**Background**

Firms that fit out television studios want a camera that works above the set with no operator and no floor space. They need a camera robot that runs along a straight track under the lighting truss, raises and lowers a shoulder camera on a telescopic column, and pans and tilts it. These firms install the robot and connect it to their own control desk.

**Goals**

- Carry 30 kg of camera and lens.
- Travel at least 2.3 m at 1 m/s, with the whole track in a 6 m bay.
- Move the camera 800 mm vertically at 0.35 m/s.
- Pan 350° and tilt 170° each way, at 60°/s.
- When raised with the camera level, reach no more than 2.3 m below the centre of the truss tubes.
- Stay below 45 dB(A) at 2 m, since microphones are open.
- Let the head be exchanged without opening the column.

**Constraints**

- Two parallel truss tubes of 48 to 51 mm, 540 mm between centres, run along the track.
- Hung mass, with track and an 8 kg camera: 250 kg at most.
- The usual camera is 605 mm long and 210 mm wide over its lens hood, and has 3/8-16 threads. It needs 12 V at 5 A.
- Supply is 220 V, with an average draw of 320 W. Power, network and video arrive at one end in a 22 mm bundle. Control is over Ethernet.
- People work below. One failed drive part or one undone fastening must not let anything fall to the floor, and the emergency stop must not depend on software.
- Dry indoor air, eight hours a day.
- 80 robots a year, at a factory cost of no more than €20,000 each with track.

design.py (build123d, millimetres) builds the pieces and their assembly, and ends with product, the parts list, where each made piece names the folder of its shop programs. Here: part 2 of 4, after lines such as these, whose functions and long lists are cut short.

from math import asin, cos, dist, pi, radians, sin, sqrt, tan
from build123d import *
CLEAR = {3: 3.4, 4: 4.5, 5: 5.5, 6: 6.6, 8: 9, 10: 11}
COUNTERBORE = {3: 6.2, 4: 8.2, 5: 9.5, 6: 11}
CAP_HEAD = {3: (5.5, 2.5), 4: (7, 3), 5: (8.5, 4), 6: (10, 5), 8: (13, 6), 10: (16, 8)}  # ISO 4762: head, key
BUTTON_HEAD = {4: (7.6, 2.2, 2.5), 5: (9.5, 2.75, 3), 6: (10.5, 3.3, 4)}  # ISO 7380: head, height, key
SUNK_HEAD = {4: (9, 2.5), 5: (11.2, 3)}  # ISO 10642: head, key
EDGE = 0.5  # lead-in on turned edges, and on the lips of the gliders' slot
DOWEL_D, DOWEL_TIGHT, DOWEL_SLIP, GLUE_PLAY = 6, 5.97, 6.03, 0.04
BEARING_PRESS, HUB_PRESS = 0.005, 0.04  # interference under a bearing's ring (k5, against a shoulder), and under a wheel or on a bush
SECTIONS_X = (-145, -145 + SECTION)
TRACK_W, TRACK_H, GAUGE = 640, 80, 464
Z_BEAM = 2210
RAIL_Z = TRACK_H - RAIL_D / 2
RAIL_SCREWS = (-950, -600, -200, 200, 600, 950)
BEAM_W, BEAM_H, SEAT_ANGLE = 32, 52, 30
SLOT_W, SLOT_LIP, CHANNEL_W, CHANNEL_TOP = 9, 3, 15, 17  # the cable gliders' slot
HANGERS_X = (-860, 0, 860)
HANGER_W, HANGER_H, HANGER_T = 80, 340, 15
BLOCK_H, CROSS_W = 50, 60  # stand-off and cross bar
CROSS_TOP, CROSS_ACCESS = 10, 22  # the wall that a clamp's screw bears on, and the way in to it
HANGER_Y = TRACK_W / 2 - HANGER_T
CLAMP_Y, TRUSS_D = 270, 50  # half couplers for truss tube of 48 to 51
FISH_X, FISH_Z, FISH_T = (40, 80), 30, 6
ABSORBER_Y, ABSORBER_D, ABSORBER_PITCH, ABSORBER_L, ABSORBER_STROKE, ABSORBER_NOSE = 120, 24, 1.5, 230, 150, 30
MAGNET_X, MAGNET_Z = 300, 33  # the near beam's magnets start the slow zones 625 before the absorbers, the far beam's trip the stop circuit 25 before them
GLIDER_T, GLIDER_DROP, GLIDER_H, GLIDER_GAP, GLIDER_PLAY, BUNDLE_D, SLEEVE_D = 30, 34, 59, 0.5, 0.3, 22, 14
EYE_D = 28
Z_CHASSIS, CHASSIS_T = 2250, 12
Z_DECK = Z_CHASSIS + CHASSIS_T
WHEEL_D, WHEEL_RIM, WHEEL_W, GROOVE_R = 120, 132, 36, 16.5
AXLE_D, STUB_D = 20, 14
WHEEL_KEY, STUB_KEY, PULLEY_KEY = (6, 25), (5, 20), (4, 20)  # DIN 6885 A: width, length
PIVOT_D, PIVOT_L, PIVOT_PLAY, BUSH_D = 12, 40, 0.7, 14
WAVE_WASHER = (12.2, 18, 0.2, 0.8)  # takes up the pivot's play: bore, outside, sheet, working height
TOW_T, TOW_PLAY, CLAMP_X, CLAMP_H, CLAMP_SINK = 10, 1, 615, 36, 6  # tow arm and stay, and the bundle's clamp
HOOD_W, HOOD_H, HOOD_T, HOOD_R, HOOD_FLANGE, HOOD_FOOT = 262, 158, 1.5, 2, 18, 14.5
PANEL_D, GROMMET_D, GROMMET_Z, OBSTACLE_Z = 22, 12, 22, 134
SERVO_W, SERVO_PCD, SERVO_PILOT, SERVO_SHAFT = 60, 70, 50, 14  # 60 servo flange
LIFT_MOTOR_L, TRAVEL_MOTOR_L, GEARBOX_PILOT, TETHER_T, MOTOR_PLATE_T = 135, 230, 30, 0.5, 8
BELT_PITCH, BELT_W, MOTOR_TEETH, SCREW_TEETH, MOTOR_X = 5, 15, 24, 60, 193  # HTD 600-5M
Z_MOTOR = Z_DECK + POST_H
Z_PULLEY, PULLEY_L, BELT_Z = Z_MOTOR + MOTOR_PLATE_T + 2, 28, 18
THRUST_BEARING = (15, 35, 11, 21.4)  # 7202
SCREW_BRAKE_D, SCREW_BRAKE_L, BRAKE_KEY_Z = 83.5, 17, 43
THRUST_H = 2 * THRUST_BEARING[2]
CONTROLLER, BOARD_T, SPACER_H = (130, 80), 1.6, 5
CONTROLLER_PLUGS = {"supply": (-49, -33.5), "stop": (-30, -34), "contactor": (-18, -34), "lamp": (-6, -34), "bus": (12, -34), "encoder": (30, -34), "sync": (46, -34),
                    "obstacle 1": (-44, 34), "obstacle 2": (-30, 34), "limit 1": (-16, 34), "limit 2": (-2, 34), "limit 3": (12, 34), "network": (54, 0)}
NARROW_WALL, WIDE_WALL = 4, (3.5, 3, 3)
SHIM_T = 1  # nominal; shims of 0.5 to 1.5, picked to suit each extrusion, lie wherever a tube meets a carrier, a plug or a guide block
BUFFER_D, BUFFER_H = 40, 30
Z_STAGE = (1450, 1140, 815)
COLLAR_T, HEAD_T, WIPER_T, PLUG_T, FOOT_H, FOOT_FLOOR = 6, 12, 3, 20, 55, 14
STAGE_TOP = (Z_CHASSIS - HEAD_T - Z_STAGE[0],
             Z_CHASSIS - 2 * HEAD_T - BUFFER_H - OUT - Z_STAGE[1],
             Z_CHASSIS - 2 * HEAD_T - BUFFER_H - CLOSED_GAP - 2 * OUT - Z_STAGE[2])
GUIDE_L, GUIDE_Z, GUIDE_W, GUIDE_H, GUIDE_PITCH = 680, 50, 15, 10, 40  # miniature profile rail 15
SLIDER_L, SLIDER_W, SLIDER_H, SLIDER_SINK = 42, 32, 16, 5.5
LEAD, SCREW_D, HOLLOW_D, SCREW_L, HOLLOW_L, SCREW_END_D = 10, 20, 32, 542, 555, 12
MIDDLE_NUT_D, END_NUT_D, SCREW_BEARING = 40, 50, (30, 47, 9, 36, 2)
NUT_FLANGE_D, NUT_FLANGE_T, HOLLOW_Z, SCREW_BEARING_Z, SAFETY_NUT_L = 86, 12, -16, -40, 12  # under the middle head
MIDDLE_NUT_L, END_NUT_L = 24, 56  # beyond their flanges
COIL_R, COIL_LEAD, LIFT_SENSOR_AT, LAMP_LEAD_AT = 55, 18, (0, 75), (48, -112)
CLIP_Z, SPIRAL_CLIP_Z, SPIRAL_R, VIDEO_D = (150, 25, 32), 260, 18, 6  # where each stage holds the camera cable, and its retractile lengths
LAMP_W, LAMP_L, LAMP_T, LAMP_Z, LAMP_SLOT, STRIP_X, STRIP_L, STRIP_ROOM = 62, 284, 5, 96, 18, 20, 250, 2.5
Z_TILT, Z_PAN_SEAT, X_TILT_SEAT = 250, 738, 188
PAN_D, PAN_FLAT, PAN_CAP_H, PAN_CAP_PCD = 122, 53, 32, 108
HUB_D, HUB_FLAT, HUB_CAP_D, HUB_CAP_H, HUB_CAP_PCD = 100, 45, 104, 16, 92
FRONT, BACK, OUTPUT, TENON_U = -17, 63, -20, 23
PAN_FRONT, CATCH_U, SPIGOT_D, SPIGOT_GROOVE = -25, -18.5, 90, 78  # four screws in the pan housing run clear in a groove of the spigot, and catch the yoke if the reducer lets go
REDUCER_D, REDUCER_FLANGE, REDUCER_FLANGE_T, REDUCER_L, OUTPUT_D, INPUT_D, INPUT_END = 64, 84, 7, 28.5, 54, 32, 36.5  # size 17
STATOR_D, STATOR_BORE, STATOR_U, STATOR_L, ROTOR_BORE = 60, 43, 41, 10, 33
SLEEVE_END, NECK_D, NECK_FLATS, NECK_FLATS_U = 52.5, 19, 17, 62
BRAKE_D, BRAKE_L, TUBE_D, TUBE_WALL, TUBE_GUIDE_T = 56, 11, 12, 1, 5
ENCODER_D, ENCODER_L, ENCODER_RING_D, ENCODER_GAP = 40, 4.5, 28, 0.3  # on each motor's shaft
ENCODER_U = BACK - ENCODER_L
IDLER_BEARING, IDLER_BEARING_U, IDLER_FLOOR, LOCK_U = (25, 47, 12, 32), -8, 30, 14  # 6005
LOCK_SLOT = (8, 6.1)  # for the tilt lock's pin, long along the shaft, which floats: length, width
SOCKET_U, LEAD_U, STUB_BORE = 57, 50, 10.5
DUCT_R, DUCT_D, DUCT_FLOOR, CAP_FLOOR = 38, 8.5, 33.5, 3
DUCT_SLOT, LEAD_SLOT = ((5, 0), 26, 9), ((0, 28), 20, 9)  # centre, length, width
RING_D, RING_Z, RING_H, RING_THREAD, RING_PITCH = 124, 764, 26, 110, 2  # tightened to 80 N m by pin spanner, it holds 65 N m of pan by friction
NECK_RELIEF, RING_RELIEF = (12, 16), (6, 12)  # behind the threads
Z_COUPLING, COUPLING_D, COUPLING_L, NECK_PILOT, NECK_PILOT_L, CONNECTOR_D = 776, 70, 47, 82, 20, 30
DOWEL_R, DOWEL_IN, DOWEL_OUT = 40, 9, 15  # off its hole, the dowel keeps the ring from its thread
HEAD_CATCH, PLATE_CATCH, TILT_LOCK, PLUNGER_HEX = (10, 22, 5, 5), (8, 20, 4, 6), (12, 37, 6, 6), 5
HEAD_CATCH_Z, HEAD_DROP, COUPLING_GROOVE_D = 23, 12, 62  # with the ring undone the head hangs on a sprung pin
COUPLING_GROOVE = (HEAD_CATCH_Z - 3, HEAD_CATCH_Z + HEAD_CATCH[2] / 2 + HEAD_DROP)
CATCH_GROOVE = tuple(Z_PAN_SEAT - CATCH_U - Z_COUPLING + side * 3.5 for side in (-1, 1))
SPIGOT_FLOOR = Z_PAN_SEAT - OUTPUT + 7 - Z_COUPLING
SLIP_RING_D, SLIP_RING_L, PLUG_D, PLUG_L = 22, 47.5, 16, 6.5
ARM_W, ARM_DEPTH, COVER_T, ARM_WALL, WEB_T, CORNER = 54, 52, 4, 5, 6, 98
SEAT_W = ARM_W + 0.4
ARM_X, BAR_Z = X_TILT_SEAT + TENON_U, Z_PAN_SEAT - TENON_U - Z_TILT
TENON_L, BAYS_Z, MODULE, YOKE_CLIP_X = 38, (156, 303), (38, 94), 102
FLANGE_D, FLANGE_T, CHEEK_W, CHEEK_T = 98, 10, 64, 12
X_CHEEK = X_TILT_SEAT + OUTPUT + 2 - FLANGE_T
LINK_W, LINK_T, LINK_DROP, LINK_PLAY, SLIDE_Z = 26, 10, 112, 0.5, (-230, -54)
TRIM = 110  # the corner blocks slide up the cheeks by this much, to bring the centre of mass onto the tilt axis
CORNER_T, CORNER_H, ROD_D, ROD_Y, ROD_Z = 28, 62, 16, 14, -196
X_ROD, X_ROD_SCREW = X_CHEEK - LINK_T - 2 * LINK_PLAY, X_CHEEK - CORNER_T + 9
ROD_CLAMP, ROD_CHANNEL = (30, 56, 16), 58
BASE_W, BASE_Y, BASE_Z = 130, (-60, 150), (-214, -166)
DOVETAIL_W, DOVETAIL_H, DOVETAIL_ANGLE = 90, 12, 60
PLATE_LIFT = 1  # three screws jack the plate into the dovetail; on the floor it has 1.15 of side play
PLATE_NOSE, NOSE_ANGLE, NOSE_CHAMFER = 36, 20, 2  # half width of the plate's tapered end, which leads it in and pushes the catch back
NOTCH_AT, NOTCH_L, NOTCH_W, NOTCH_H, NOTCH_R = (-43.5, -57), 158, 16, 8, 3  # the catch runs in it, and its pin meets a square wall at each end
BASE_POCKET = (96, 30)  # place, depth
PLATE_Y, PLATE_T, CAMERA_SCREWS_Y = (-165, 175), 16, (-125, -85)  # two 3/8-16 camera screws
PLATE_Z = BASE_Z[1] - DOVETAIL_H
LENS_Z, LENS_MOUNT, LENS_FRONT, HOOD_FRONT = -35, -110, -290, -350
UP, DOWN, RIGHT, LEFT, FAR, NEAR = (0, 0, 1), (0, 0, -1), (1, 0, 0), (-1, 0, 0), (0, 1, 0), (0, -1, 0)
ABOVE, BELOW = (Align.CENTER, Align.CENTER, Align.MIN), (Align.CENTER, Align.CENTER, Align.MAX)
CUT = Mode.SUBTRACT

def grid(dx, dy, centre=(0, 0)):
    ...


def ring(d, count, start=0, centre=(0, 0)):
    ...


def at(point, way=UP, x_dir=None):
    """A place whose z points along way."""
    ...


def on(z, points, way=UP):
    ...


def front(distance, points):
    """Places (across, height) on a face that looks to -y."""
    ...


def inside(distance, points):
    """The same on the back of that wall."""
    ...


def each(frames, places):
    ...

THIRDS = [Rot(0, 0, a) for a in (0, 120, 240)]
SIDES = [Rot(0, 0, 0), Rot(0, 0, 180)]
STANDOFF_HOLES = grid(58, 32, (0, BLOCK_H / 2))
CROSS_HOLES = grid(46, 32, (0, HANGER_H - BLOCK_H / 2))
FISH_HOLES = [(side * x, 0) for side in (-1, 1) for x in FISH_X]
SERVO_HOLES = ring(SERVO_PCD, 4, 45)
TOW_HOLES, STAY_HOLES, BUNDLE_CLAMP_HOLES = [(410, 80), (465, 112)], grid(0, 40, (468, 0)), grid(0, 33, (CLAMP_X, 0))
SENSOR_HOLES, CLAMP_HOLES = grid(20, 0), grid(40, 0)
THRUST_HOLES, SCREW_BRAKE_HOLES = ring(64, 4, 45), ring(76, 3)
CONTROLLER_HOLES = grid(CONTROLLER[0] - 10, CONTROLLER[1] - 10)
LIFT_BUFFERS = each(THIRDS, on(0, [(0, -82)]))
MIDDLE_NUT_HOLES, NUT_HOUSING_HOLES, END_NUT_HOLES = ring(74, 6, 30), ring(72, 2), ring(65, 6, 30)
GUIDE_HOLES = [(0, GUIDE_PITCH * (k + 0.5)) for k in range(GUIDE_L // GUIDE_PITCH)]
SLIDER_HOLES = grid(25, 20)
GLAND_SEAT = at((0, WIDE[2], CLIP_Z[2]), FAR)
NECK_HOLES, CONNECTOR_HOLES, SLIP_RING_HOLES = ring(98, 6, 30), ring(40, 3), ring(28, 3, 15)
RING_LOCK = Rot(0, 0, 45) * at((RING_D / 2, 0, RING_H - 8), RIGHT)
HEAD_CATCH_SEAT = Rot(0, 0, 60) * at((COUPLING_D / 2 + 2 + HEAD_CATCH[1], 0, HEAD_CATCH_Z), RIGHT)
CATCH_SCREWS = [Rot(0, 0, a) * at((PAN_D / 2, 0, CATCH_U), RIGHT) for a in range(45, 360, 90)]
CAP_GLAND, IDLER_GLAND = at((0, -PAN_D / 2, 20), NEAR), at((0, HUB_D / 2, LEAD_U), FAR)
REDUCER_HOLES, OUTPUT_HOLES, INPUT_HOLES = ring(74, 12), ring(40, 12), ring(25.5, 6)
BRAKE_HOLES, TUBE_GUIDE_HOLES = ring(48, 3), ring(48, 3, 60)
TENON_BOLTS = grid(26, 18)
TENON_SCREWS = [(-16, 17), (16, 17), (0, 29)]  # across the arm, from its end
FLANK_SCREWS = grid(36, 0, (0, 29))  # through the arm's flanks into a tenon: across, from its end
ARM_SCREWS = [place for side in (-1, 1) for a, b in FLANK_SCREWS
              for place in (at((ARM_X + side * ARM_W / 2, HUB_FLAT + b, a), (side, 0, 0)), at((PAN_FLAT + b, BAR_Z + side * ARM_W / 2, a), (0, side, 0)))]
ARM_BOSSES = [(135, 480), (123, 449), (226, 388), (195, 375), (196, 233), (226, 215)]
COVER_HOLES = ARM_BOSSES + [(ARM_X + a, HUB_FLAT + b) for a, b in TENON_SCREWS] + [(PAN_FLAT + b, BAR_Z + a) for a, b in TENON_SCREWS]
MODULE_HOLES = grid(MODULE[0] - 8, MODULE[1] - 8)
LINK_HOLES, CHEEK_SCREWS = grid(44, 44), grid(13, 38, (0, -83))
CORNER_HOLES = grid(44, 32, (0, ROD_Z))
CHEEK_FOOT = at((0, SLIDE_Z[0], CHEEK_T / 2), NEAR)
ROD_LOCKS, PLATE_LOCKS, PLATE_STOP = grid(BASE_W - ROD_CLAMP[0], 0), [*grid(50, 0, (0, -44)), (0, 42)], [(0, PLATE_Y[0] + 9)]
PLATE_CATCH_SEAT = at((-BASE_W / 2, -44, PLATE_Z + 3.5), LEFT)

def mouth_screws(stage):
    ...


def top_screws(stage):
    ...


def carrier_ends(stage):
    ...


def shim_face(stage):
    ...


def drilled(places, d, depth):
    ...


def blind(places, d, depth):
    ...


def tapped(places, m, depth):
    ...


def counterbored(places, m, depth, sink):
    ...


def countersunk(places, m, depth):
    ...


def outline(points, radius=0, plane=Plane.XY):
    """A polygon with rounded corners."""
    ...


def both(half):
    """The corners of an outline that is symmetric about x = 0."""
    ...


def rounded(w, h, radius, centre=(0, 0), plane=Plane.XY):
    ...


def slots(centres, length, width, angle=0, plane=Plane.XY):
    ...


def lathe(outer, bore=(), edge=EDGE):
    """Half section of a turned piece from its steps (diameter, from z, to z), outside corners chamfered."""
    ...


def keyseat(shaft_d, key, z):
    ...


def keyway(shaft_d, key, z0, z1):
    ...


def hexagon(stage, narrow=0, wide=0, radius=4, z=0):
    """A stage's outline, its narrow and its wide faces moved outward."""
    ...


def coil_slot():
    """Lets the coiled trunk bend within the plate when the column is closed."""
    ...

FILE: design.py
def make_middle_head():
    with BuildPart() as plate:
        extrude(hexagon(1, radius=6), amount=HEAD_T)
        drilled(on(HEAD_T, [(0, 0)]), MIDDLE_NUT_D + 1, HEAD_T)
        extrude(coil_slot(), amount=HEAD_T, mode=CUT)
        drilled(on(HEAD_T, MIDDLE_NUT_HOLES), CLEAR[6], HEAD_T)
        drilled(each([Pos(0, 0, HEAD_T)], LIFT_BUFFERS), 8, HEAD_T)
        countersunk(each(THIRDS, on(HEAD_T, carrier_ends(1))), 5, HEAD_T)
    return plate.part


def make_nut_housing():  # the hollow screw's bearing stands on its lip, and the middle nut's spigot clamps it
    top, low = -NUT_FLANGE_T - 0.2, SCREW_BEARING_Z - 6
    with BuildPart() as cup:
        revolve(lathe([(58, low, top - 14), (NUT_FLANGE_D, top - 14, top)], [(42, low, SCREW_BEARING_Z), (SCREW_BEARING[1], SCREW_BEARING_Z, top)]))
        drilled(on(top, MIDDLE_NUT_HOLES), 6, 14)
        drilled(on(top, NUT_HOUSING_HOLES), 4, 14)
    return cup.part


def plug_outline():
    return hexagon(2, -NARROW_WALL - SHIM_T, -WIDE_WALL[2] - SHIM_T)


def make_last_head():
    with BuildPart() as plug:
        extrude(plug_outline(), amount=PLUG_T)
        drilled(on(PLUG_T, [(0, 0)]), END_NUT_D + 1, PLUG_T)
        drilled(on(PLUG_T, [(-COIL_R, 0)]), 14, PLUG_T)
        drilled(on(PLUG_T, END_NUT_HOLES), 6, PLUG_T)
        tapped(each(THIRDS, front(shim_face(2), [(x, PLUG_T / 2) for x, _ in top_screws(2)])), 6, 12)
    return plug.part


def make_column_foot():
    with BuildPart() as foot:
        extrude(hexagon(2, radius=6), amount=COLLAR_T)
        extrude(plug_outline(), amount=FOOT_H)
        extrude(hexagon(2, -24, -10, 14, FOOT_FLOOR), amount=FOOT_H, mode=CUT)
        drilled(on(FOOT_FLOOR, [(0, 0)]), NECK_PILOT + 0.2, FOOT_FLOOR)
        drilled(on(FOOT_FLOOR, NECK_HOLES), CLEAR[6], FOOT_FLOOR)
        tapped(each(THIRDS, front(shim_face(2), mouth_screws(2))), 6, 12)
        drilled([GLAND_SEAT], 10, 10)
    return foot.part


def make_lamp_lens():
    with BuildPart() as lens:
        extrude(rounded(LAMP_W, LAMP_L, 6, (0, LAMP_L / 2)), amount=LAMP_T)
        extrude(slots([(0, LAMP_L)], 2 * (LAMP_L - 55), LAMP_SLOT, 90), amount=LAMP_T, mode=CUT)
        extrude(slots(grid(2 * STRIP_X, 0, (0, LAMP_L / 2)), LAMP_L - 10, 10, 90), amount=STRIP_ROOM, mode=CUT)  # for the LED strips
    return lens.part


# ---- Quick release, measured up from the faces that meet
def make_column_neck():
    top = Z_STAGE[2] - Z_COUPLING
    end = top + NECK_PILOT_L
    with BuildPart() as neck:
        revolve(lathe([(RING_THREAD, 0, NECK_RELIEF[0]), (RING_THREAD - 3, *NECK_RELIEF), (118, NECK_RELIEF[1], top), (NECK_PILOT, top, end)],
                      [(COUPLING_D, 0, COUPLING_L + 1), (CONNECTOR_D, COUPLING_L + 1, end)], 1))
        tapped(on(top, NECK_HOLES), 6, 13)
        tapped(on(end, CONNECTOR_HOLES), 3, 7)
        blind(on(0, [(0, DOWEL_R)], DOWN), DOWEL_SLIP, DOWEL_OUT + 2)
        drilled([HEAD_CATCH_SEAT], HEAD_CATCH[0], COUPLING_D / 2)
    return neck.part


def make_lock_ring():
    with BuildPart() as nut:
        revolve(lathe([(RING_D, 0, RING_H)], [(SPIGOT_D + 1, 0, RING_RELIEF[0]), (RING_THREAD + 1, *RING_RELIEF), (RING_THREAD, RING_RELIEF[1], RING_H)], 1))
        blind([Rot(0, 0, a) * at((RING_D / 2, 0, RING_H / 2 + 3), RIGHT) for a in range(0, 360, 90)], 5.5, 2.5)  # for a pin spanner
        drilled([RING_LOCK], 5, 10)
    return nut.part


def make_head_spigot():
    face, floor, lip, pilot = Z_PAN_SEAT - OUTPUT - Z_COUPLING, SPIGOT_FLOOR, CATCH_GROOVE[0] - 4, COUPLING_D - 0.06
    with BuildPart() as spigot:
        revolve(lathe([(SPIGOT_D, lip, -6), (104, -6, 0), (pilot, 0, COUPLING_L)],
                      [(REDUCER_D + 2, lip, face - 2), (OUTPUT_D + 0.04, face - 2, face), (TUBE_D + 0.1, face, COUPLING_L)]))
        revolve(outline([(COUPLING_GROOVE_D / 2, COUPLING_L), (COUPLING_D / 2, COUPLING_L), (COUPLING_D / 2, COUPLING_L - 7)], plane=Plane.XZ), mode=CUT)  # pushes the sprung pin back
        for d, span in ((SPIGOT_GROOVE, CATCH_GROOVE), (COUPLING_GROOVE_D, COUPLING_GROOVE)):
            revolve(lathe([(SPIGOT_D, *span)], [(d, *span)], 0), mode=CUT)
        drilled(on(COUPLING_L, [(0, 0)]), 52, COUPLING_L - floor)
        drilled(on(floor, OUTPUT_HOLES), CLEAR[3], floor - face)
        drilled(on(floor, SLIP_RING_HOLES), 3, floor - face)
        blind(on(0, [(0, DOWEL_R)]), DOWEL_TIGHT, DOWEL_IN)
    return spigot.part


def make_cable_tube():  # lines the pan bore, and draws out with the spigot
    span = (OUTPUT - 7, BACK + BRAKE_L + TUBE_GUIDE_T + 2)
    with BuildPart() as tube:
        revolve(lathe([(TUBE_D, *span)], [(TUBE_D - 2 * TUBE_WALL, *span)], 0))
    return tube.part


def make_tube_guide():  # steadies the cable tube's free end
    with BuildPart() as guide:
        Cylinder(BRAKE_D / 2, TUBE_GUIDE_T, align=ABOVE)
        drilled(on(TUBE_GUIDE_T, [(0, 0)]), TUBE_D + 0.5, TUBE_GUIDE_T)
        drilled(on(TUBE_GUIDE_T, TUBE_GUIDE_HOLES), CLEAR[3], TUBE_GUIDE_T)
    return guide.part


# ---- Pan and tilt
DRIVE_BORE = [(REDUCER_FLANGE + 2, FRONT, 0), (REDUCER_D, 0, STATOR_U - 1), (STATOR_D + 0.05, STATOR_U - 1, STATOR_U + STATOR_L),
              (STATOR_D - 2, STATOR_U + STATOR_L, BACK - 6), (34, BACK - 6, ENCODER_U), (ENCODER_D + GLUE_PLAY, ENCODER_U, BACK)]
PAN_BORE = [(SPIGOT_D + 2, PAN_FRONT, 0), *DRIVE_BORE[1:]]
IDLER_BORE = [(OUTPUT_D + 3, FRONT, -10), (IDLER_BEARING[1], -10, IDLER_BEARING_U + IDLER_BEARING[2]),
              (38, IDLER_BEARING_U + IDLER_BEARING[2], IDLER_FLOOR), (REDUCER_D, IDLER_FLOOR, BACK)]


def arm_seat(flat):
    return at((flat, 0, TENON_U), RIGHT, UP)


def housing(d, bore, flat, sides, cap_pcd):
    """A joint's barrel, with a flat, four threads and a cable duct for each arm."""
    with BuildPart() as barrel:
        revolve(lathe([(d, bore[0][1], BACK)], bore))
        for seat in each(sides, [arm_seat(flat)]):
            with Locations(seat):
                Box(SEAT_W, d, d, align=ABOVE, mode=CUT)
            extrude(slots(DUCT_SLOT[:1], *DUCT_SLOT[1:], 0, Plane(seat)), amount=DUCT_FLOOR - flat, mode=CUT)
            tapped(each([seat], on(0, TENON_BOLTS)), 5, 8.5)
        blind(each(sides, on(BACK, [(DUCT_R, 0)])), DUCT_D, 28)
        tapped(on(BACK, ring(cap_pcd, 4, 45)), 3, 8)
    return barrel.part


def drive_housing(d, bore, flat, sides, cap_pcd):
    with BuildPart() as barrel:
        add(housing(d, bore, flat, sides, cap_pcd))
        tapped(on(0, REDUCER_HOLES, DOWN), 3, 8)
        drilled(on(BACK, BRAKE_HOLES), 3, 6)
        extrude(slots(LEAD_SLOT[:1], *LEAD_SLOT[1:], 90, Plane.XY.offset(BACK)), amount=-LEAD_SLOT[2], mode=CUT)  # the motor's leads
    return barrel.part


def make_pan_housing():
    with BuildPart() as barrel:
        add(drive_housing(PAN_D, PAN_BORE, PAN_FLAT, SIDES, PAN_CAP_PCD))
        drilled(CATCH_SCREWS, 6, 20)
    return barrel.part


def make_tilt_housing():
    return drive_housing(HUB_D, DRIVE_BORE, HUB_FLAT, SIDES[:1], HUB_CAP_PCD)


def make_idler_housing():
    with BuildPart() as barrel:
        add(housing(HUB_D, IDLER_BORE, HUB_FLAT, SIDES[:1], HUB_CAP_PCD))
        drilled([at((-HUB_D / 2, 0, LOCK_U), LEFT)], TILT_LOCK[0], HUB_D / 2)
        drilled([at((HUB_D / 2, 0, SOCKET_U), RIGHT)], 6, HUB_D / 2 - DUCT_R)
        drilled([IDLER_GLAND], 10, HUB_D / 2)  # the lens lead
    return barrel.part


def cap(d, height, pcd):
    with BuildPart() as cup:
        Cylinder(d / 2, height, align=ABOVE)
        chamfer(cup.edges().filter_by(GeomType.CIRCLE).sort_by(Axis.Z)[-1], 2)
        chamfer(cup.edges().filter_by(GeomType.CIRCLE).sort_by(Axis.Z)[0], EDGE)
        drilled(on(0, [(0, 0)], DOWN), pcd - 9, height - CAP_FLOOR)
        counterbored(on(height, ring(pcd, 4, 45)), 3, height, height - 13)
    return cup.part


def make_hub_cap():
    return cap(HUB_CAP_D, HUB_CAP_H, HUB_CAP_PCD)


def make_pan_cap():
    with BuildPart() as cup:
        add(cap(PAN_D, PAN_CAP_H, PAN_CAP_PCD))
        drilled([CAP_GLAND], 10, 20)  # the camera's leads
    return cup.part


def make_rotor_sleeve():  # carries the motor's rotor, the encoder's ring and the brake's hub on the reducer's input
    end = BACK + BRAKE_L - 2
    with BuildPart() as sleeve:
        revolve(lathe([(37, INPUT_END - 3, STATOR_U - 2), (ROTOR_BORE - GLUE_PLAY, STATOR_U - 2, SLEEVE_END), (NECK_D + 0.8, SLEEVE_END, ENCODER_U), (NECK_D - GLUE_PLAY, ENCODER_U, end)],
                      [(INPUT_D + 0.03, INPUT_END - 3, INPUT_END), (TUBE_D + 2, INPUT_END, end)]))
        drilled(on(SLEEVE_END, INPUT_HOLES), CLEAR[3], SLEEVE_END - INPUT_END)
        with Locations(*on(NECK_FLATS_U, grid(NECK_FLATS - GLUE_PLAY + 4, 0))):
            Box(4, NECK_D, BRAKE_L, align=ABOVE, mode=CUT)
    return sleeve.part


def make_stub_shaft():
    end = IDLER_FLOOR - 2
    with BuildPart() as shaft:
        revolve(lathe([(OUTPUT_D, OUTPUT, OUTPUT + 8), (30, OUTPUT + 8, IDLER_BEARING_U), (IDLER_BEARING[0] + BEARING_PRESS, IDLER_BEARING_U, end)]))
        drilled(on(end, [(0, 0)]), STUB_BORE, end - OUTPUT)
        drilled(on(OUTPUT, OUTPUT_HOLES, DOWN), 3, 8)
        for plane in (Plane.YZ, Plane.XZ):  # for the lock's pin: level, straight up, straight down
            extrude(slots([(0, LOCK_U)], *LOCK_SLOT, 90, plane), amount=IDLER_BEARING[0], both=True, mode=CUT)
    return shaft.part


def arm_outline(inset=0, short=0, z=0):
    """The yoke arm seen from the front, from the tilt axis, its flanks moved in by inset and its ends by short."""
    half, slant = ARM_W / 2 - inset, tan(radians(22.5))
    corner = CORNER - ARM_W / 2 * (1 - slant)
    flanks = [[(ARM_X + s, HUB_FLAT + short), (ARM_X + s, BAR_Z - corner + s * slant), (ARM_X - corner + s * slant, BAR_Z + s), (PAN_FLAT + short, BAR_Z + s)] for s in (half, -half)]
    with BuildSketch(Plane.XY.offset(z)) as sketch:
        Polygon(*flanks[0], *flanks[1][::-1], align=None)
        if not inset:
            fillet([v for v in sketch.vertices() if v.X > PAN_FLAT + 1 and v.Y > HUB_FLAT + 1], 12)
    return sketch.sketch


def make_yoke_arm():  # H section with a channel under each cover
    with BuildPart() as arm:
        extrude(arm_outline(), amount=ARM_DEPTH / 2, both=True)
        with BuildSketch(Plane.XY.offset(WEB_T / 2), Plane.XY.offset(-ARM_DEPTH / 2)) as channel:
            add(arm_outline(ARM_WALL, -1))
            with Locations(*ARM_BOSSES):
                Circle(9, mode=CUT)
            fillet([v for v in channel.vertices() if v.X > PAN_FLAT and v.Y > HUB_FLAT], 5.5)
        extrude(amount=(ARM_DEPTH - WEB_T) / 2, mode=CUT)
        for centre, size in (((ARM_X, HUB_FLAT), (ARM_W - 2 * ARM_WALL, 2 * TENON_L + 36)), ((PAN_FLAT, BAR_Z), (2 * TENON_L + 36, ARM_W - 2 * ARM_WALL))):
            extrude(rounded(*size, 8, centre), amount=WEB_T / 2, both=True, mode=CUT)
        drilled(each(on(WEB_T / 2, [(ARM_X, z) for z in BAYS_Z]), on(0, MODULE_HOLES)), 3, WEB_T)
        tapped(on(ARM_DEPTH / 2, ARM_BOSSES) + on(-ARM_DEPTH / 2, ARM_BOSSES, DOWN), 5, 10)
        countersunk(ARM_SCREWS, 5, ARM_WALL)
    return arm.part


def make_yoke_cover():
    with BuildPart() as cover:
        extrude(arm_outline(), amount=COVER_T)
        drilled(on(COVER_T, COVER_HOLES), CLEAR[5], COVER_T)
    return cover.part


def make_arm_tenon():
    with BuildPart() as tenon:
        extrude(rounded(ARM_W - 2 * ARM_WALL - 0.1, ARM_DEPTH, 1), amount=TENON_L)
        drilled(on(TENON_L, [(0, 0)]), 14, TENON_L)
        drilled(on(TENON_L, TENON_BOLTS), CLEAR[5], TENON_L)
        tapped(each(SIDES, front(ARM_DEPTH / 2, TENON_SCREWS)), 5, 9.5)
        tapped(each(SIDES, each([Rot(0, 0, 90)], front(ARM_W / 2 - ARM_WALL, FLANK_SCREWS))), 5, 12)
    return tenon.part


# ---- Cradle
def make_tilt_flange():
    with BuildPart() as flange:
        revolve(lathe([(FLANGE_D, 0, FLANGE_T)], [(14, 0, FLANGE_T - 2), (OUTPUT_D + 0.04, FLANGE_T - 2, FLANGE_T)]))
        counterbored(on(0, OUTPUT_HOLES, DOWN), 3, FLANGE_T, 3.2)
        drilled(on(0, LINK_HOLES, DOWN), 6, FLANGE_T)
    return flange.part


def make_cradle_link():
    half = CHEEK_W / 2
    with BuildPart() as link:
        extrude(outline(both([(LINK_W / 2, -LINK_DROP), (LINK_W / 2, -half), (half, -half), (half, half)]), 6), amount=LINK_T)
        drilled(on(LINK_T, LINK_HOLES), CLEAR[6], LINK_T)
        drilled(on(LINK_T, CHEEK_SCREWS), 6, LINK_T)
        drilled(on(LINK_T, [(0, 0)]), 14, LINK_T)  # the camera's supply lead
    return link.part


def make_cradle_cheek():  # its slots trim the camera's height, and with it the balance
    with BuildPart() as cheek:
        extrude(rounded(CHEEK_W, SLIDE_Z[1] - SLIDE_Z[0], 5, (0, sum(SLIDE_Z) / 2)), amount=CHEEK_T)
        (x, low), (_, high) = CORNER_HOLES[1::2]
        extrude(slots(grid(2 * x, 0, (0, ROD_Z + TRIM / 2)), high - low + TRIM + CLEAR[6], CLEAR[6], 90), amount=CHEEK_T, mode=CUT)
        counterbored(on(CHEEK_T, CHEEK_SCREWS), 6, CHEEK_T, 6)
        tapped([CHEEK_FOOT], 6, 12)
    return cheek.part


def make_corner_block():  # its channel passes over the link
    with BuildPart() as block:
        with Locations((0, SLIDE_Z[0] + CORNER_H / 2)):
            Box(CHEEK_W, CORNER_H, CORNER_T, align=BELOW)
            Box(LINK_W + 2 * LINK_PLAY, CORNER_H, LINK_T + LINK_PLAY, align=BELOW, mode=CUT)
        drilled(on(0, grid(2 * ROD_Y, 0, (0, ROD_Z))), ROD_D + 0.1, CORNER_T)
        tapped(on(0, CORNER_HOLES), 6, 16)
        drilled([at((side * CHEEK_W / 2, ROD_Z, X_ROD_SCREW - X_CHEEK), (side, 0, 0)) for side in (-1, 1)], 5, CHEEK_W / 2 - ROD_Y)
    return block.part


def make_cradle_rod():
    with BuildPart() as rod:
        Cylinder(ROD_D / 2, 2 * X_ROD)
    return rod.part


def rod_seats(length):
    drilled([at((length / 2, y, ROD_Z), RIGHT) for y in (-ROD_Y, ROD_Y)], ROD_D, length)


def make_rod_clamp():  # one screw between the rods squeezes both into the base's seats
    with BuildPart() as clamp:
        with Locations((0, 0, BASE_Z[0])):
            Box(*ROD_CLAMP, align=ABOVE)
        rod_seats(ROD_CLAMP[0])
        drilled(on(BASE_Z[0], [(0, 0)], DOWN), CLEAR[6], ROD_CLAMP[2])
    return clamp.part


def dovetail(low, high):
    """A flank, between two heights above the plate's underside."""
    return [(DOVETAIL_W / 2 - z / tan(radians(DOVETAIL_ANGLE)), PLATE_Z + z) for z in (low, high)]


def make_camera_base():
    length, middle = BASE_Y[1] - BASE_Y[0], sum(BASE_Y) / 2
    with BuildPart() as base:
        extrude(rounded(BASE_W, length, 8, (0, middle), Plane.XY.offset(BASE_Z[0])), amount=BASE_Z[1] - BASE_Z[0])
        extrude(outline(both(dovetail(-PLATE_LIFT, DOVETAIL_H)), plane=Plane.XZ), amount=length, both=True, mode=CUT)
        extrude(rounded(64, 84, 10, (0, BASE_POCKET[0]), Plane.XY.offset(PLATE_Z)), amount=-BASE_POCKET[1], mode=CUT)
        with Locations((0, 0, ROD_Z)):
            Box(BASE_W, ROD_CHANNEL, ROD_Z - BASE_Z[0], align=BELOW, mode=CUT)
        rod_seats(BASE_W)
        tapped(on(ROD_Z, ROD_LOCKS, DOWN), 6, 15)
        drilled([PLATE_CATCH_SEAT], PLATE_CATCH[0], BASE_W / 4)
        drilled(on(BASE_Z[0], PLATE_LOCKS, DOWN), 6, PLATE_Z - BASE_Z[0])
        drilled(on(BASE_Z[0], PLATE_LOCKS, DOWN), COUNTERBORE[6], 20)
    return base.part


def make_camera_plate():
    flank, end, taper = dovetail(0, PLATE_T), PLATE_Y[1], (DOVETAIL_W / 2 - PLATE_NOSE) / tan(radians(NOSE_ANGLE))
    with BuildPart() as plate:
        extrude(outline(both(flank), plane=Plane.XZ.offset(-PLATE_Y[1])), amount=PLATE_Y[1] - PLATE_Y[0])
        with Locations(*on(PLATE_Z, grid(DOVETAIL_W, 0))):  # blunts the flanks
            Box(2, 2 * (PLATE_Y[1] - PLATE_Y[0]), PLATE_T, align=ABOVE, mode=CUT)
        middle = [(0, sum(CAMERA_SCREWS_Y) / 2)]
        extrude(slots(middle, 70, 10, 90, Plane.XY.offset(PLATE_Z)), amount=PLATE_T, mode=CUT)
        extrude(slots(middle, 82, 22, 90, Plane.XY.offset(PLATE_Z)), amount=8, mode=CUT)
        for side in (-1, 1):
            extrude(outline([(side * PLATE_NOSE, end), (side * DOVETAIL_W / 2, end), (side * DOVETAIL_W / 2, end - taper)], plane=Plane.XY.offset(PLATE_Z)), amount=PLATE_T, mode=CUT)
        chamfer(plate.edges().filter_by(Axis.X).group_by(Axis.Y)[-1].sort_by(Axis.Z)[0], NOSE_CHAMFER)
        extrude(rounded(NOTCH_W, NOTCH_L, NOTCH_R, NOTCH_AT, Plane.XY.offset(PLATE_Z)), amount=NOTCH_H, mode=CUT)
        drilled(on(PLATE_Z, PLATE_STOP, DOWN), 5, PLATE_T)
    return plate.part


# ---- Boards
def bare_board(size, holes):
    with BuildPart() as board:
        Box(*size, BOARD_T, align=ABOVE)
        drilled(on(BOARD_T, holes), 3.2, BOARD_T)
    return board.part


def make_controller_board():
    with BuildPart() as board:
        add(bare_board(CONTROLLER, CONTROLLER_HOLES))
        drilled(on(BOARD_T, grid(0, 11.43, CONTROLLER_PLUGS["network"])), 3.25, BOARD_T)  # pegs of the RJ45 jack
    return board.part


def make_lens_board():
    return bare_board(MODULE, MODULE_HOLES)


# ---- Bought parts
def turned(outer, bore=(), edge=0):
    with BuildPart() as part:
        revolve(lathe(outer, bore, edge))
    return part.part


def make_sleeve(bore, d, length, z=0):
    return turned([(d, z, z + length)], [(bore, z, z + length)])


def key_socket(across, top):
    with BuildSketch(Plane.XY.offset(top)) as sketch:
        RegularPolygon(across / 2, 6, major_radius=False)
    return sketch.sketch


def screw(m, length, head, key, top):
    tip = 0.12 * m
    with BuildPart() as part:
        revolve(outline([(0, -length), (m / 2 - tip, -length), (m / 2, tip - length), *head, (0, top)], plane=Plane.XZ))
        extrude(key_socket(key, top), amount=-0.45 * m, mode=CUT)
    return part.part


def make_cap_screw(m, length):
    d, key = CAP_HEAD[m]
    return screw(m, length, [(m / 2, 0), (d / 2, 0), (d / 2, 0.9 * m), (d / 2 - 0.1 * m, m)], key, m)


def make_button_screw(m, length):
    d, h, key = BUTTON_HEAD[m]
    return screw(m, length, [(m / 2, 0), (d / 2, 0), (d / 2, 0.15 * h), (0.44 * d, 0.45 * h), (0.35 * d, 0.75 * h), (0.23 * d, h)], key, h)


def make_sunk_screw(m, length):
    d, key = SUNK_HEAD[m]
    return screw(m, length, [(m / 2, (m - d) / 2), (d / 2, 0)], key, 0)


def make_set_screw(m, length):
    return screw(m, length, [(m / 2, 0)], m / 2, 0)


def make_wave_washer():  # three waves
    bore, outside, sheet, height = WAVE_WASHER
    wave = (height - sheet) / 2
    rims = [Edge.make_spline([(x, y, wave + wave * cos(radians(30 * k))) for k, (x, y) in enumerate(ring(d, 36))], periodic=True) for d in (bore, outside)]
    with BuildPart() as washer:
        extrude(Face.make_surface_from_curves(*rims), amount=sheet, dir=UP)
    return washer.part


def make_pivot_screw():  # ISO 7379
    return screw(10, PIVOT_L + 16, [(5, -PIVOT_L), (PIVOT_D / 2 - 0.02, -PIVOT_L), (PIVOT_D / 2 - 0.02, 0), (9, 0), (9, 9)], 6, 9)


def make_camera_screw():
    return screw(9.525, 16, [(9.525 / 2, 0), (10, 0), (10, 6)], 5, 6)


def make_nut(bore, across, height):
    with BuildPart() as nut:
        extrude(key_socket(across, 0), amount=height)
        drilled(on(height, [(0, 0)]), bore, height)
    return nut.part


def make_dowel(d, length):
    return turned([(d, 0, length)], edge=0.6)


def make_key(width, length):
    with BuildPart() as key:
        extrude(slots([(0, 0)], length, width, 90, Plane.YZ.offset(-0.6 * width)), amount=width)
    return key.part


def raceway(d, width, play, rib):
    low, high = width / 3 - play, 2 * width / 3 + play
    return [(d, 0, low), (d + 2 * rib, low, high), (d, high, width)] if rib else [(d, 0, width)]

def make_inner_ring(bore, outside, width, race, rib=0):
    return turned(raceway(race, width, 0, rib), [(bore, 0, width)])


def make_outer_ring(bore, outside, width, race, rib=0):
    return turned([(outside, 0, width)], raceway(race + 0.1, width, 0.02, rib), 0.3)


def make_buffer():
    return turned([(8, -10, 0), (BUFFER_D, 0, BUFFER_H)], edge=1)


def make_absorber_body():
    return turned([(ABSORBER_D, -ABSORBER_L, 0), (34, 0, ABSORBER_NOSE / 2)], [(0, -ABSORBER_L, 10 - ABSORBER_L), (10.1, 10 - ABSORBER_L, ABSORBER_NOSE / 2)], EDGE)


def make_absorber_rod():
    head = ABSORBER_STROKE + ABSORBER_NOSE / 2
    return turned([(10, ABSORBER_STROKE + 12 - ABSORBER_L, head), (25, head, head + ABSORBER_NOSE / 2)], edge=1)


def make_plunger_body(m, thread, pin, travel):
    with BuildPart() as body:
        Cylinder(m / 2, thread, align=BELOW)
        extrude(key_socket(m + 2, 0), amount=PLUNGER_HEX)
        drilled(on(PLUNGER_HEX, [(0, 0)]), pin + 0.04, PLUNGER_HEX + thread)
    return body.part


def make_plunger_pin(m, thread, pin, travel):
    return turned([(pin, -thread - travel, PLUNGER_HEX), (m + 2, PLUNGER_HEX, PLUNGER_HEX + m), (2 * m, PLUNGER_HEX + m, PLUNGER_HEX + 1.6 * m)], edge=0.4)


def make_truss_clamp():
    with BuildPart() as clamp:
        with BuildSketch(Plane.YZ):
            with Locations((0, 14)):
                Rectangle(56, 28)
            with Locations((4, 44)):
                RectangleRounded(100, 22, 6)
            with Locations((0, 45)):
                Circle(TRUSS_D / 2 + 8)
                Circle(TRUSS_D / 2, mode=CUT)
        extrude(amount=25, both=True)
        with Locations((0, 43, 55)):  # swing bolt and wing nut
            Cylinder(5, 50, align=ABOVE)
            Cone(10, 8, 14, align=ABOVE)
        extrude(outline(both([(8, 58), (26, 72), (24, 86), (14, 84), (6, 68)]), 2, Plane.XZ.offset(-43)), amount=2.5, both=True)
        drilled(on(0, [(0, 0)], DOWN), 10, 18)
    return clamp.part


def make_wheel(side_float):  # tread and centre as one piece
    with BuildPart() as wheel:
        revolve(lathe([(WHEEL_RIM, -WHEEL_W / 2, WHEEL_W / 2)], [(AXLE_D, -WHEEL_W / 2, WHEEL_W / 2)]))
        with BuildSketch(Plane.XZ):
            with Locations((WHEEL_D / 2 + GROOVE_R, 0)):
                if side_float:
                    SlotCenterToCenter(side_float, 2 * GROOVE_R, rotation=90)
                else:
                    Circle(GROOVE_R)
        revolve(mode=CUT)
        for z in (-WHEEL_W / 2, WHEEL_W / 2 - 10):
            add(make_sleeve(38, 88, 10, z), mode=CUT)
        keyway(AXLE_D, WHEEL_KEY, -WHEEL_W / 2, WHEEL_W / 2)
    return wheel.part


def make_travel_motor():
    with BuildPart() as motor:
        extrude(rounded(SERVO_W, SERVO_W, 8, plane=Plane.XY.offset(76)), amount=130)
        with Locations(*on(0, grid(SERVO_W, SERVO_W))):
            Box(22, 22, TRAVEL_MOTOR_L, align=ABOVE, mode=CUT)
        extrude(rounded(SERVO_W, SERVO_W, 4), amount=12)
        revolve(lathe([(GEARBOX_PILOT - 0.02, -1.8, 0), (SERVO_W - 2, 0, TRAVEL_MOTOR_L)], edge=0.3))
        drilled(on(0, SERVO_HOLES, DOWN), CLEAR[5], 12)
        drilled(on(-2, [(0, 0)], DOWN), 26.1, 36)
    return motor.part


def make_travel_encoder():  # it rides on the axle; a spring plate only keeps it from turning
    with BuildPart() as encoder:
        extrude(rounded(SERVO_W, SERVO_W, 4), amount=TETHER_T)
        revolve(lathe([(32, 0, 3), (SERVO_W - 2, 3, 44)], edge=0))
        drilled(on(0, SERVO_HOLES, DOWN), CLEAR[5], TETHER_T)
        drilled(on(0, [(0, 0)], DOWN), 26.1, 34)
    return encoder.part


def make_hollow_shaft():
    with BuildPart() as shaft:
        add(make_sleeve(STUB_D + 0.02, 26, 33, 0.9))
        keyway(STUB_D, STUB_KEY, 0, 34)
    return shaft.part


def make_lift_motor():
    with BuildPart() as motor:
        extrude(rounded(SERVO_W, SERVO_W, 4), amount=-LIFT_MOTOR_L)
        with Locations(*on(-8, grid(SERVO_W, SERVO_W))):
            Box(22, 22, LIFT_MOTOR_L, align=BELOW, mode=CUT)
        Cylinder(SERVO_PILOT / 2, 3, align=ABOVE)
        drilled(on(0, SERVO_HOLES), CLEAR[5], 8)
        drilled(on(3, [(0, 0)]), SERVO_SHAFT + 0.1, 63)
    return motor.part


def make_lift_motor_shaft():
    with BuildPart() as shaft:
        revolve(lathe([(SERVO_SHAFT, -59.9, 36)]))
        keyseat(SERVO_SHAFT, STUB_KEY, Z_PULLEY - Z_MOTOR + 12)
    return shaft.part


def pulley_radius(teeth):
    return teeth * BELT_PITCH / (2 * pi) - 0.57


def make_pulley(teeth, bore, key):
    r = pulley_radius(teeth)
    with BuildPart() as pulley:
        revolve(lathe([(bore + 16, 0, 8), (2 * r + 5, 8, 9.5), (2 * r, 9.5, 26.5), (2 * r + 5, 26.5, PULLEY_L)], [(bore, 0, PULLEY_L)], 0))
        drilled(on(26.5, ring(2 * r - 1.2, teeth)), 3.1, 17)
        keyway(bore, key, 0, PULLEY_L)
        drilled([at((0, bore / 2 + 8, 4), FAR)], 5, 9)
    return pulley.part


def make_belt():  # teeth left off
    big, small = pulley_radius(SCREW_TEETH), pulley_radius(MOTOR_TEETH)
    lean = asin((big - small) / MOTOR_X)
    with BuildPart() as belt:
        with BuildSketch():
            for back, mode in ((1.7, Mode.ADD), (0, CUT)):
                a, b = [(x + (r + back) * sin(lean), (r + back) * cos(lean)) for x, r in ((0, big), (MOTOR_X, small))]
                with BuildLine():
                    ThreePointArc(a, (-big - back, 0), (a[0], -a[1]))
                    Line((a[0], -a[1]), (b[0], -b[1]))
                    ThreePointArc((b[0], -b[1]), (MOTOR_X + small + back, 0), b)
                    Line(b, a)
                make_face(mode=mode)
        extrude(amount=BELT_W / 2, both=True)
    return belt.part


def make_inner_screw():  # the ball tracks of both screws are left off
    with BuildPart() as spindle:
        revolve(lathe([(SCREW_D, -SCREW_L, 0), (THRUST_BEARING[0], 0, THRUST_H + 10), (SCREW_END_D, THRUST_H + 10, Z_PULLEY + PULLEY_L - Z_DECK)]))
        for z in (BRAKE_KEY_Z, Z_PULLEY - Z_DECK + 12):
            keyseat(SCREW_END_D, PULLEY_KEY, z)
        with Locations(*on(-SCREW_L, grid(SCREW_D, 0))):  # spline grooves
            Box(4, 4, SCREW_L - 40, align=ABOVE, mode=CUT)
    return spindle.part


def make_screw_brake():
    with BuildPart() as brake:
        revolve(lathe([(SCREW_BRAKE_D, 0, SCREW_BRAKE_L)], [(26.4, 0, 2), (62.4, 2, 6), (26.4, 6, SCREW_BRAKE_L)]))
        drilled(on(SCREW_BRAKE_L, SCREW_BRAKE_HOLES), CLEAR[4], SCREW_BRAKE_L)
    return brake.part


def make_screw_brake_hub():
    with BuildPart() as hub:
        revolve(lathe([(26, 0.5, 2.05), (62, 2.05, 5.95), (26, 5.95, SCREW_BRAKE_L)], [(SCREW_END_D + 0.02, 0.5, SCREW_BRAKE_L)]))
        keyway(SCREW_END_D, PULLEY_KEY, 0, SCREW_BRAKE_L)
    return hub.part


def make_middle_nut():  # ball nut of the inner screw
    low, t = SCREW_BEARING_Z + SCREW_BEARING[2], NUT_FLANGE_T
    with BuildPart() as nut:
        revolve(lathe([(SCREW_BEARING[1] - 0.04, low, -t), (NUT_FLANGE_D, -t, 0), (MIDDLE_NUT_D, 0, MIDDLE_NUT_L)], [(42, low, HOLLOW_Z + 2), (SCREW_D + 0.1, HOLLOW_Z + 2, MIDDLE_NUT_L)]))
        drilled(on(0, MIDDLE_NUT_HOLES), CLEAR[6], t)
        countersunk(on(0, NUT_HOUSING_HOLES), 4, t)
    return nut.part


def make_hollow_screw():  # its top end is a bearing's seat and a lock nut's thread
    shoulder = SCREW_BEARING_Z - HOLLOW_Z
    with BuildPart() as spindle:
        revolve(lathe([(HOLLOW_D, -HOLLOW_L, shoulder), (SCREW_BEARING[0], shoulder, 0)], [(SCREW_D + 0.2, -HOLLOW_L, 0)]))
        with Locations(*on(-1, grid(SCREW_D + 0.4, 0))):  # splines
            Box(4, 3.9, 50, align=BELOW)
    return spindle.part


def make_end_nut():
    with BuildPart() as nut:
        revolve(lathe([(END_NUT_D, -END_NUT_L, 0), (80, 0, NUT_FLANGE_T)], [(HOLLOW_D + 0.1, -END_NUT_L, NUT_FLANGE_T)]))
        drilled(on(NUT_FLANGE_T, END_NUT_HOLES), CLEAR[6], NUT_FLANGE_T)
    return nut.part


def guide_section(play):
    side, waist = GUIDE_W / 2 + play, GUIDE_W / 2 - 1.2 + play
    return outline(both([(side, 0), (side, 5.5), (waist, 6.5), (waist, 7.5), (side, 8.5), (side, GUIDE_H + play)]))


def make_guide_rail():
    with BuildPart() as rail:
        extrude(guide_section(0), amount=GUIDE_L)
        drilled(inside(-GUIDE_H, GUIDE_HOLES), 3.5, GUIDE_H)
        drilled(inside(-GUIDE_H, GUIDE_HOLES), 6, 4.5)
    return rail.part


def make_guide_block():
    with BuildPart() as block:
        with Locations((0, SLIDER_H - 6)):
            Box(SLIDER_W, 12, SLIDER_L)
        extrude(guide_section(0.03), amount=SLIDER_L, both=True, mode=CUT)
        drilled(inside(-SLIDER_H, SLIDER_HOLES), 3, 5)
    return block.part


def make_power_supply(length, width, height, holes, m):
    with BuildPart() as supply:
        Box(length, width, height, align=ABOVE)
        with Locations((length / 2, 0, height - 12)):  # terminal step
            Box(28, width, 12, align=ABOVE, mode=CUT)
        extrude(slots([(x, 0) for x in range(-36, 25, 10)], width - 24, 4, 90, Plane.XY.offset(height)), amount=-1, mode=CUT)
        drilled(on(0, holes, DOWN), m, 1.5 * m)
    return supply.part


def make_footed_unit(foot, case, holes, fins=0):
    """An electrical unit on a foot 3 thick, with a screw at each end."""
    with BuildPart() as unit:
        extrude(rounded(*foot, 2), amount=3)
        extrude(rounded(*case[:2], 2), amount=case[2])
        if fins:
            with Locations((0, 0, case[2])):
                with GridLocations(0, case[1] / (fins + 1), 1, fins):
                    Box(case[0], 3, 5, align=BELOW, mode=CUT)
        drilled(on(3, holes), CLEAR[4], 3)
    return unit.part


def make_arm_module(height):
    with BuildPart() as drive:
        extrude(rounded(*MODULE, 3), amount=6)
        extrude(rounded(MODULE[0] - 4, MODULE[1] - 30, 2), amount=height)
        drilled(on(6, MODULE_HOLES), CLEAR[3], 6)
    return drive.part


def make_limit_sensor():
    with BuildPart() as sensor:
        extrude(rounded(30, 16, 2), amount=10)
        drilled(on(10, SENSOR_HOLES), CLEAR[3], 10)
    return sensor.part


def make_panel_fitting(*head):
    """A fitting for a 22 panel hole; head: its steps in front of the panel."""
    return turned([(PANEL_D - 2, -26, -10), (PANEL_D, -10, 0), *head], edge=0.4)


def make_panel_nut():
    with BuildPart() as nut:
        extrude(key_socket(26, 0), amount=-2.5)
        drilled(on(0, [(0, 0)]), PANEL_D, 2.5)
    return nut.part


def make_led_strip():
    with BuildPart() as strip:
        Box(8, STRIP_L, 2, align=ABOVE)
    return strip.part


def make_cable_clip():
    with BuildPart() as clip:
        extrude(rounded(36, 24, 3), amount=2)
        with Locations(at((0, 0, 11), FAR)):
            Cylinder(10, 12)
            Cylinder(VIDEO_D / 2, 12, mode=CUT)
    return clip.part


def make_lead_clamp():
    with BuildPart() as clamp:
        extrude(rounded(50, CHASSIS_T, 2), amount=2)
        with Locations(at((0, 0, SLEEVE_D / 2 + 2.5), FAR)):
            Cylinder(SLEEVE_D / 2 + 1.5, CHASSIS_T)
            Cylinder(SLEEVE_D / 2, CHASSIS_T, mode=CUT)
        drilled(on(2, CLAMP_HOLES), CLEAR[4], 2)
    return clamp.part


def make_bundle_clamp():  # its two halves as one piece
    with BuildPart() as clamp:
        extrude(rounded(30, 50, 3, (CLAMP_X, 0)), amount=CLAMP_H)
        drilled([at((CLAMP_X + 15, 0, CLAMP_H / 2), RIGHT)], BUNDLE_D, 30)
        drilled(on(CLAMP_H, BUNDLE_CLAMP_HOLES), CLEAR[6], CLAMP_H)
        drilled(on(CLAMP_H, BUNDLE_CLAMP_HOLES), COUNTERBORE[6], CLAMP_SINK)
    return clamp.part


def make_cable_gland():
    return turned([(10, -10, 0), (15, 0, 4), (13, 4, 18)], [(6, -10, 18)], EDGE)


def make_hood_grommet():
    return turned([(GROMMET_D + 4, -HOOD_T - 2, -HOOD_T), (GROMMET_D, -HOOD_T, 0), (GROMMET_D + 4, 0, 2)], [(8, -HOOD_T - 2, 2)], EDGE)


def make_bundle_bush():
    half = GLIDER_T / 2
    return turned([(EYE_D + 1.6, -half - 2, -half), (EYE_D, -half, half), (EYE_D + 4, half, half + 2)], [(BUNDLE_D, -half - 2, half + 2)], EDGE)


def make_head_connector():
    with BuildPart() as socket:
        revolve(lathe([(CONNECTOR_D - 0.5, -22, 0), (47, 0, 3), (24, 3, 30)]))
        drilled(on(-22, [(0, 0)], DOWN), PLUG_D + 0.1, PLUG_L)
        drilled(on(3, CONNECTOR_HOLES), CLEAR[3], 3)
    return socket.part


def make_slip_ring():
    with BuildPart() as case:
        revolve(lathe([(34, 0, 2.5), (SLIP_RING_D, 2.5, SLIP_RING_L), (PLUG_D, SLIP_RING_L, SLIP_RING_L + PLUG_L)]))
        drilled(on(0, [(0, 0)], DOWN), 9.1, 20)
        drilled(on(2.5, SLIP_RING_HOLES), CLEAR[3], 2.5)
    return case.part


def make_reducer_housing():
    with BuildPart() as case:
        revolve(lathe([(REDUCER_D - 0.02, FRONT, -REDUCER_FLANGE_T), (REDUCER_FLANGE, -REDUCER_FLANGE_T, 0), (REDUCER_D - 0.02, 0, REDUCER_L)],
                      [(OUTPUT_D + 0.2, FRONT, -2), (24.2, -2, REDUCER_L)]))
        drilled(on(0, REDUCER_HOLES), 3.5, REDUCER_FLANGE_T)
    return case.part


def make_reducer_output():
    with BuildPart() as disc:
        revolve(lathe([(OUTPUT_D, OUTPUT, -2.1)], [(24.9, OUTPUT, -2.1)]))
        drilled(on(OUTPUT, OUTPUT_HOLES, DOWN), 3, 6.5)
    return disc.part


def make_reducer_input():
    with BuildPart() as shaft:
        revolve(lathe([(24, OUTPUT + 1, REDUCER_L + 0.1), (INPUT_D, REDUCER_L + 0.1, INPUT_END)], [(19, OUTPUT + 1, INPUT_END)]))
        drilled(on(INPUT_END, INPUT_HOLES), 3, 5.5)
    return shaft.part


def make_stator():
    low, high = STATOR_U, STATOR_U + STATOR_L
    return turned([(STATOR_D - 3.6, low - 4.5, low), (STATOR_D, low, high), (STATOR_D - 3.6, high, high + 4.5)],
                  [(STATOR_BORE + 2.6, low - 4.5, low), (STATOR_BORE, low, high), (STATOR_BORE + 2.6, high, high + 4.5)], EDGE)


def make_brake():
    with BuildPart() as brake:
        revolve(lathe([(BRAKE_D, 0, BRAKE_L)], [(36.2, 0, BRAKE_L - 2), (NECK_D + 2, BRAKE_L - 2, BRAKE_L)]))
        counterbored(on(BRAKE_L, BRAKE_HOLES), 3, BRAKE_L, 3.5)
        drilled(on(BRAKE_L, TUBE_GUIDE_HOLES), 3, 8)
    return brake.part


def make_brake_hub():
    with BuildPart() as hub:
        with BuildSketch(Plane.XY.offset(1)):
            Circle(NECK_D / 2)
            Rectangle(NECK_FLATS + 0.16, NECK_D, mode=Mode.INTERSECT)
        bore = extrude(amount=BRAKE_L, mode=Mode.PRIVATE)
        revolve(lathe([(36, 1, BRAKE_L - 2.2)]))
        add(bore, mode=CUT)
    return hub.part


def make_lock_knob():
    _, thread, pin, _ = TILT_LOCK
    with BuildPart() as knob:
        revolve(lathe([(pin, -thread, PLUNGER_HEX), (40, PLUNGER_HEX, 29), (8, 29, 39), (18, 39, 45)], edge=0.4))
        drilled(on(29, ring(46, 8)), 10, 29 - PLUNGER_HEX)
    return knob.part


def make_camera():
    base = PLATE_Z + PLATE_T
    with BuildPart() as camera:
        extrude(rounded(112, 300, 12, (0, -5), Plane.XY.offset(base)), amount=26)  # tripod adaptor
        side = [(LENS_MOUNT, base + 24), (30, base + 24), (55, base + 50), (125, base + 50), (150, base + 24), (255, base + 24), (255, 60), (-70, 60), (LENS_MOUNT, 30)]
        extrude(outline(side, 10, Plane.YZ), amount=66, both=True)
        extrude(rounded(250, 134, 25, (20, 104), Plane.YZ), amount=18, both=True)  # handle
        extrude(rounded(190, 72, 16, (20, 100), Plane.YZ), amount=18, both=True, mode=CUT)
        extrude(rounded(56, 36, 4, (0, -80), Plane.XY.offset(130)), amount=18)  # viewfinder slide
        extrude(rounded(190, 150, 12, (150, -60), Plane.YZ), amount=80)  # fibre adaptor
        with Locations(at((66, -70, -20), RIGHT), at((66, -70, -80), RIGHT)):
            Cylinder(14, 34, align=ABOVE)
        drilled([at((0, LENS_MOUNT, LENS_Z), NEAR)], 60, 10)
        drilled(on(base, [(0, y) for y in CAMERA_SCREWS_Y], DOWN), 9.525, 12)
    return camera.part


def make_zoom_lens():
    barrel, rim = LENS_MOUNT - LENS_FRONT, LENS_MOUNT - HOOD_FRONT
    with BuildPart() as lens:
        revolve(lathe([(60, -10, 0), (88, 0, 40), (98, 40, 110), (112, 110, 150), (134, 150, barrel)], edge=2))
        loft([rounded(192, 158, 42, plane=Plane.XY.offset(barrel - 4)), rounded(208, 170, 36, plane=Plane.XY.offset(rim))])
        loft([rounded(184, 150, 38, plane=Plane.XY.offset(barrel + 4)), rounded(200, 162, 32, plane=Plane.XY.offset(rim))], mode=CUT)
        add(make_sleeve(112, 146, 22, barrel))
        for d, z in ((98, 58), (98, 92), (112, 130), (134, 164)):  # seams of the iris, zoom and focus rings
            add(make_sleeve(d - 3, d + 2, 2, z), mode=CUT)
        extrude(rounded(62, 96, 24, (-74, -6), Plane.XY.offset(20)), amount=125)  # servo grip
    return lens.part


def make_front_glass():
    with BuildPart() as glass:
        with BuildSketch(Plane.XZ):
            with BuildLine():
                Polyline((0, 16), (0, 0), (55.9, 0), (55.9, 4))
                TangentArc((0, 16), (55.9, 4), tangent=(1, 0))
            make_face()
        revolve()
    return glass.part


if __name__ == "__main__":
    places, bodies, joins, pieces = {}, {"track": []}, [], {}
    STANDARDS = {"Cap": "ISO4762", "Button": "ISO7380", "Countersunk": "ISO10642", "Set": "ISO4026"}  # every screw but the earth studs takes medium thread lock

    def fit(name, body, where):
        """Places copies of a piece on a body, and gives their names."""
        known = places.setdefault(name, [])
        names = [f"{name}-{len(known) + k + 1}" for k in range(len(where))]
        known += where
        bodies.setdefault(body, []).extend(names)
        return names

    def way(place, sign=1):
        return tuple(round(sign * v, 5) + 0.0 for v in place.z_axis.direction)

    def put(names, side=UP, travel=100):
        return [{"put": names, "from": list(side), "travel": travel}]

    def group(name, steps, side=UP, travel=100):
        return [{"group": name, "steps": steps}, *put(["@" + name], side, travel)]

    def insert(name, body, where, travel, sign=1):
        """Steps that bring copies in along their own axes."""
        batches = {}
        for copy, place in zip(fit(name, body, where), where):
            batches.setdefault(way(place, sign), []).append(copy)
        return [step for side, names in batches.items() for step in put(names, side, travel)]

    def screws(kind, m, length, body, where, deep=0):
        name = f"{kind} screw M{m}x{length}"
        pieces[name] = {"bought": f"{STANDARDS[kind]} M{m}x{length}", "finish": "blackened steel" if kind in ("Countersunk", "Set") or not 5 <= m <= 8 else "stainless steel"}
        return insert(name, body, where, length + deep + 2)

    def last(name, count=1):
        return [f"{name}-{len(places[name]) - k}" for k in range(count)][::-1]

    def join(names, others, how):
        joins.extend([a, b, how] for a, b in zip(names, others * len(names)))

    # ---- Track
    def track_section(number, x):
        middle = Pos(x, 0, Z_BEAM)
        steps = put(fit("Cross bar", "track", [middle * at((dx, 0, 0), FAR, LEFT) for dx in HANGERS_X]))
        for side in each([middle], SIDES):
            beam = side * Pos(0, GAUGE / 2)
            rail = put(fit("Track beam", "track", [beam])) + put(fit("Rail", "track", [beam * Pos(0, 0, RAIL_Z)]))
            rail += screws("Cap", 5, 40, "track", each([beam], on(CHANNEL_TOP, [(dx, 0) for dx in RAIL_SCREWS], DOWN)))
            hangers = [side * at((dx, HANGER_Y, 0), FAR, LEFT) for dx in HANGERS_X]
            steps += insert("Hanger plate", "track", hangers, 40) + screws("Cap", 6, 25, "track", each(hangers, on(HANGER_T, CROSS_HOLES)))
            steps += put(fit("Hanger block", "track", hangers), DOWN) + group(last("Rail")[0].lower(), rail, DOWN)
            steps += screws("Cap", 6, 80, "track", each(hangers, on(HANGER_T, STANDOFF_HOLES[:2])))
            steps += screws("Cap", 6, 85, "track", each(hangers, on(HANGER_T, STANDOFF_HOLES[2:])))
            clamps = each([side], on(HANGER_H, [(dx, CLAMP_Y) for dx in HANGERS_X]))
            steps += put(fit("Truss clamp", "track", clamps)) + insert("Clamp washer", "track", each(clamps, on(-CROSS_TOP, [(0, 0)], DOWN)), BLOCK_H)
            steps += screws("Cap", 10, 25, "track", each(clamps, on(-CROSS_TOP - 2, [(0, 0)], DOWN)), BLOCK_H)
        return group(f"section {number}", steps, RIGHT, 200)

    order = track_section(1, SECTIONS_X[0])
    seam = Pos(sum(SECTIONS_X) / 2, 0, Z_BEAM)
    order += insert("Rail spigot", "track", [seam * at((0, y, RAIL_Z), RIGHT) for y in (GAUGE / 2, -GAUGE / 2)], 60)
    join(last("Rail spigot", 2), last("Rail", 2), "glue")
    order += track_section(2, SECTIONS_X[1])
    fishplates = each(each([seam], SIDES), [at((0, (GAUGE + BEAM_W) / 2, FISH_Z), FAR)])
    order += insert("Fishplate", "track", fishplates, 100) + screws("Cap", 6, 16, "track", each(fishplates, on(FISH_T, FISH_HOLES)))
    for side, beams in ((-1, (2, 4)), (1, (1, 3))):
        magnets = [at((x + side * out * MAGNET_X, side * ((GAUGE - BEAM_W) / 2 + 3), Z_BEAM + MAGNET_Z), (0, -side, 0)) for x, out in zip(SECTIONS_X, (-1, 1))]
        order += insert("Limit magnet", "track", magnets, 20)
        join(last("Limit magnet", 2), [f"Track beam-{k}" for k in beams], "glue")

    # ---- Column, from the last stage outward
    STAGES = ("carriage", "middle stage", "last stage")
    mouth = [Pos(0, 0, z) for z in Z_STAGE]
    faces = [each([place], THIRDS) for place in mouth]
    tops = [Pos(0, 0, z + top) for z, top in zip(Z_STAGE, STAGE_TOP)]

    def shimmed(name, stage, points, carriers):
        """Shims, stuck to what they lie on before the stage's tube goes over them."""
        steps = []
        for face, carrier in zip(faces[stage], carriers):
            steps += insert(name, STAGES[stage], each([face], front(shim_face(stage), points)), 30)
            join(last(name, len(points)), [carrier], "glue")
        return steps
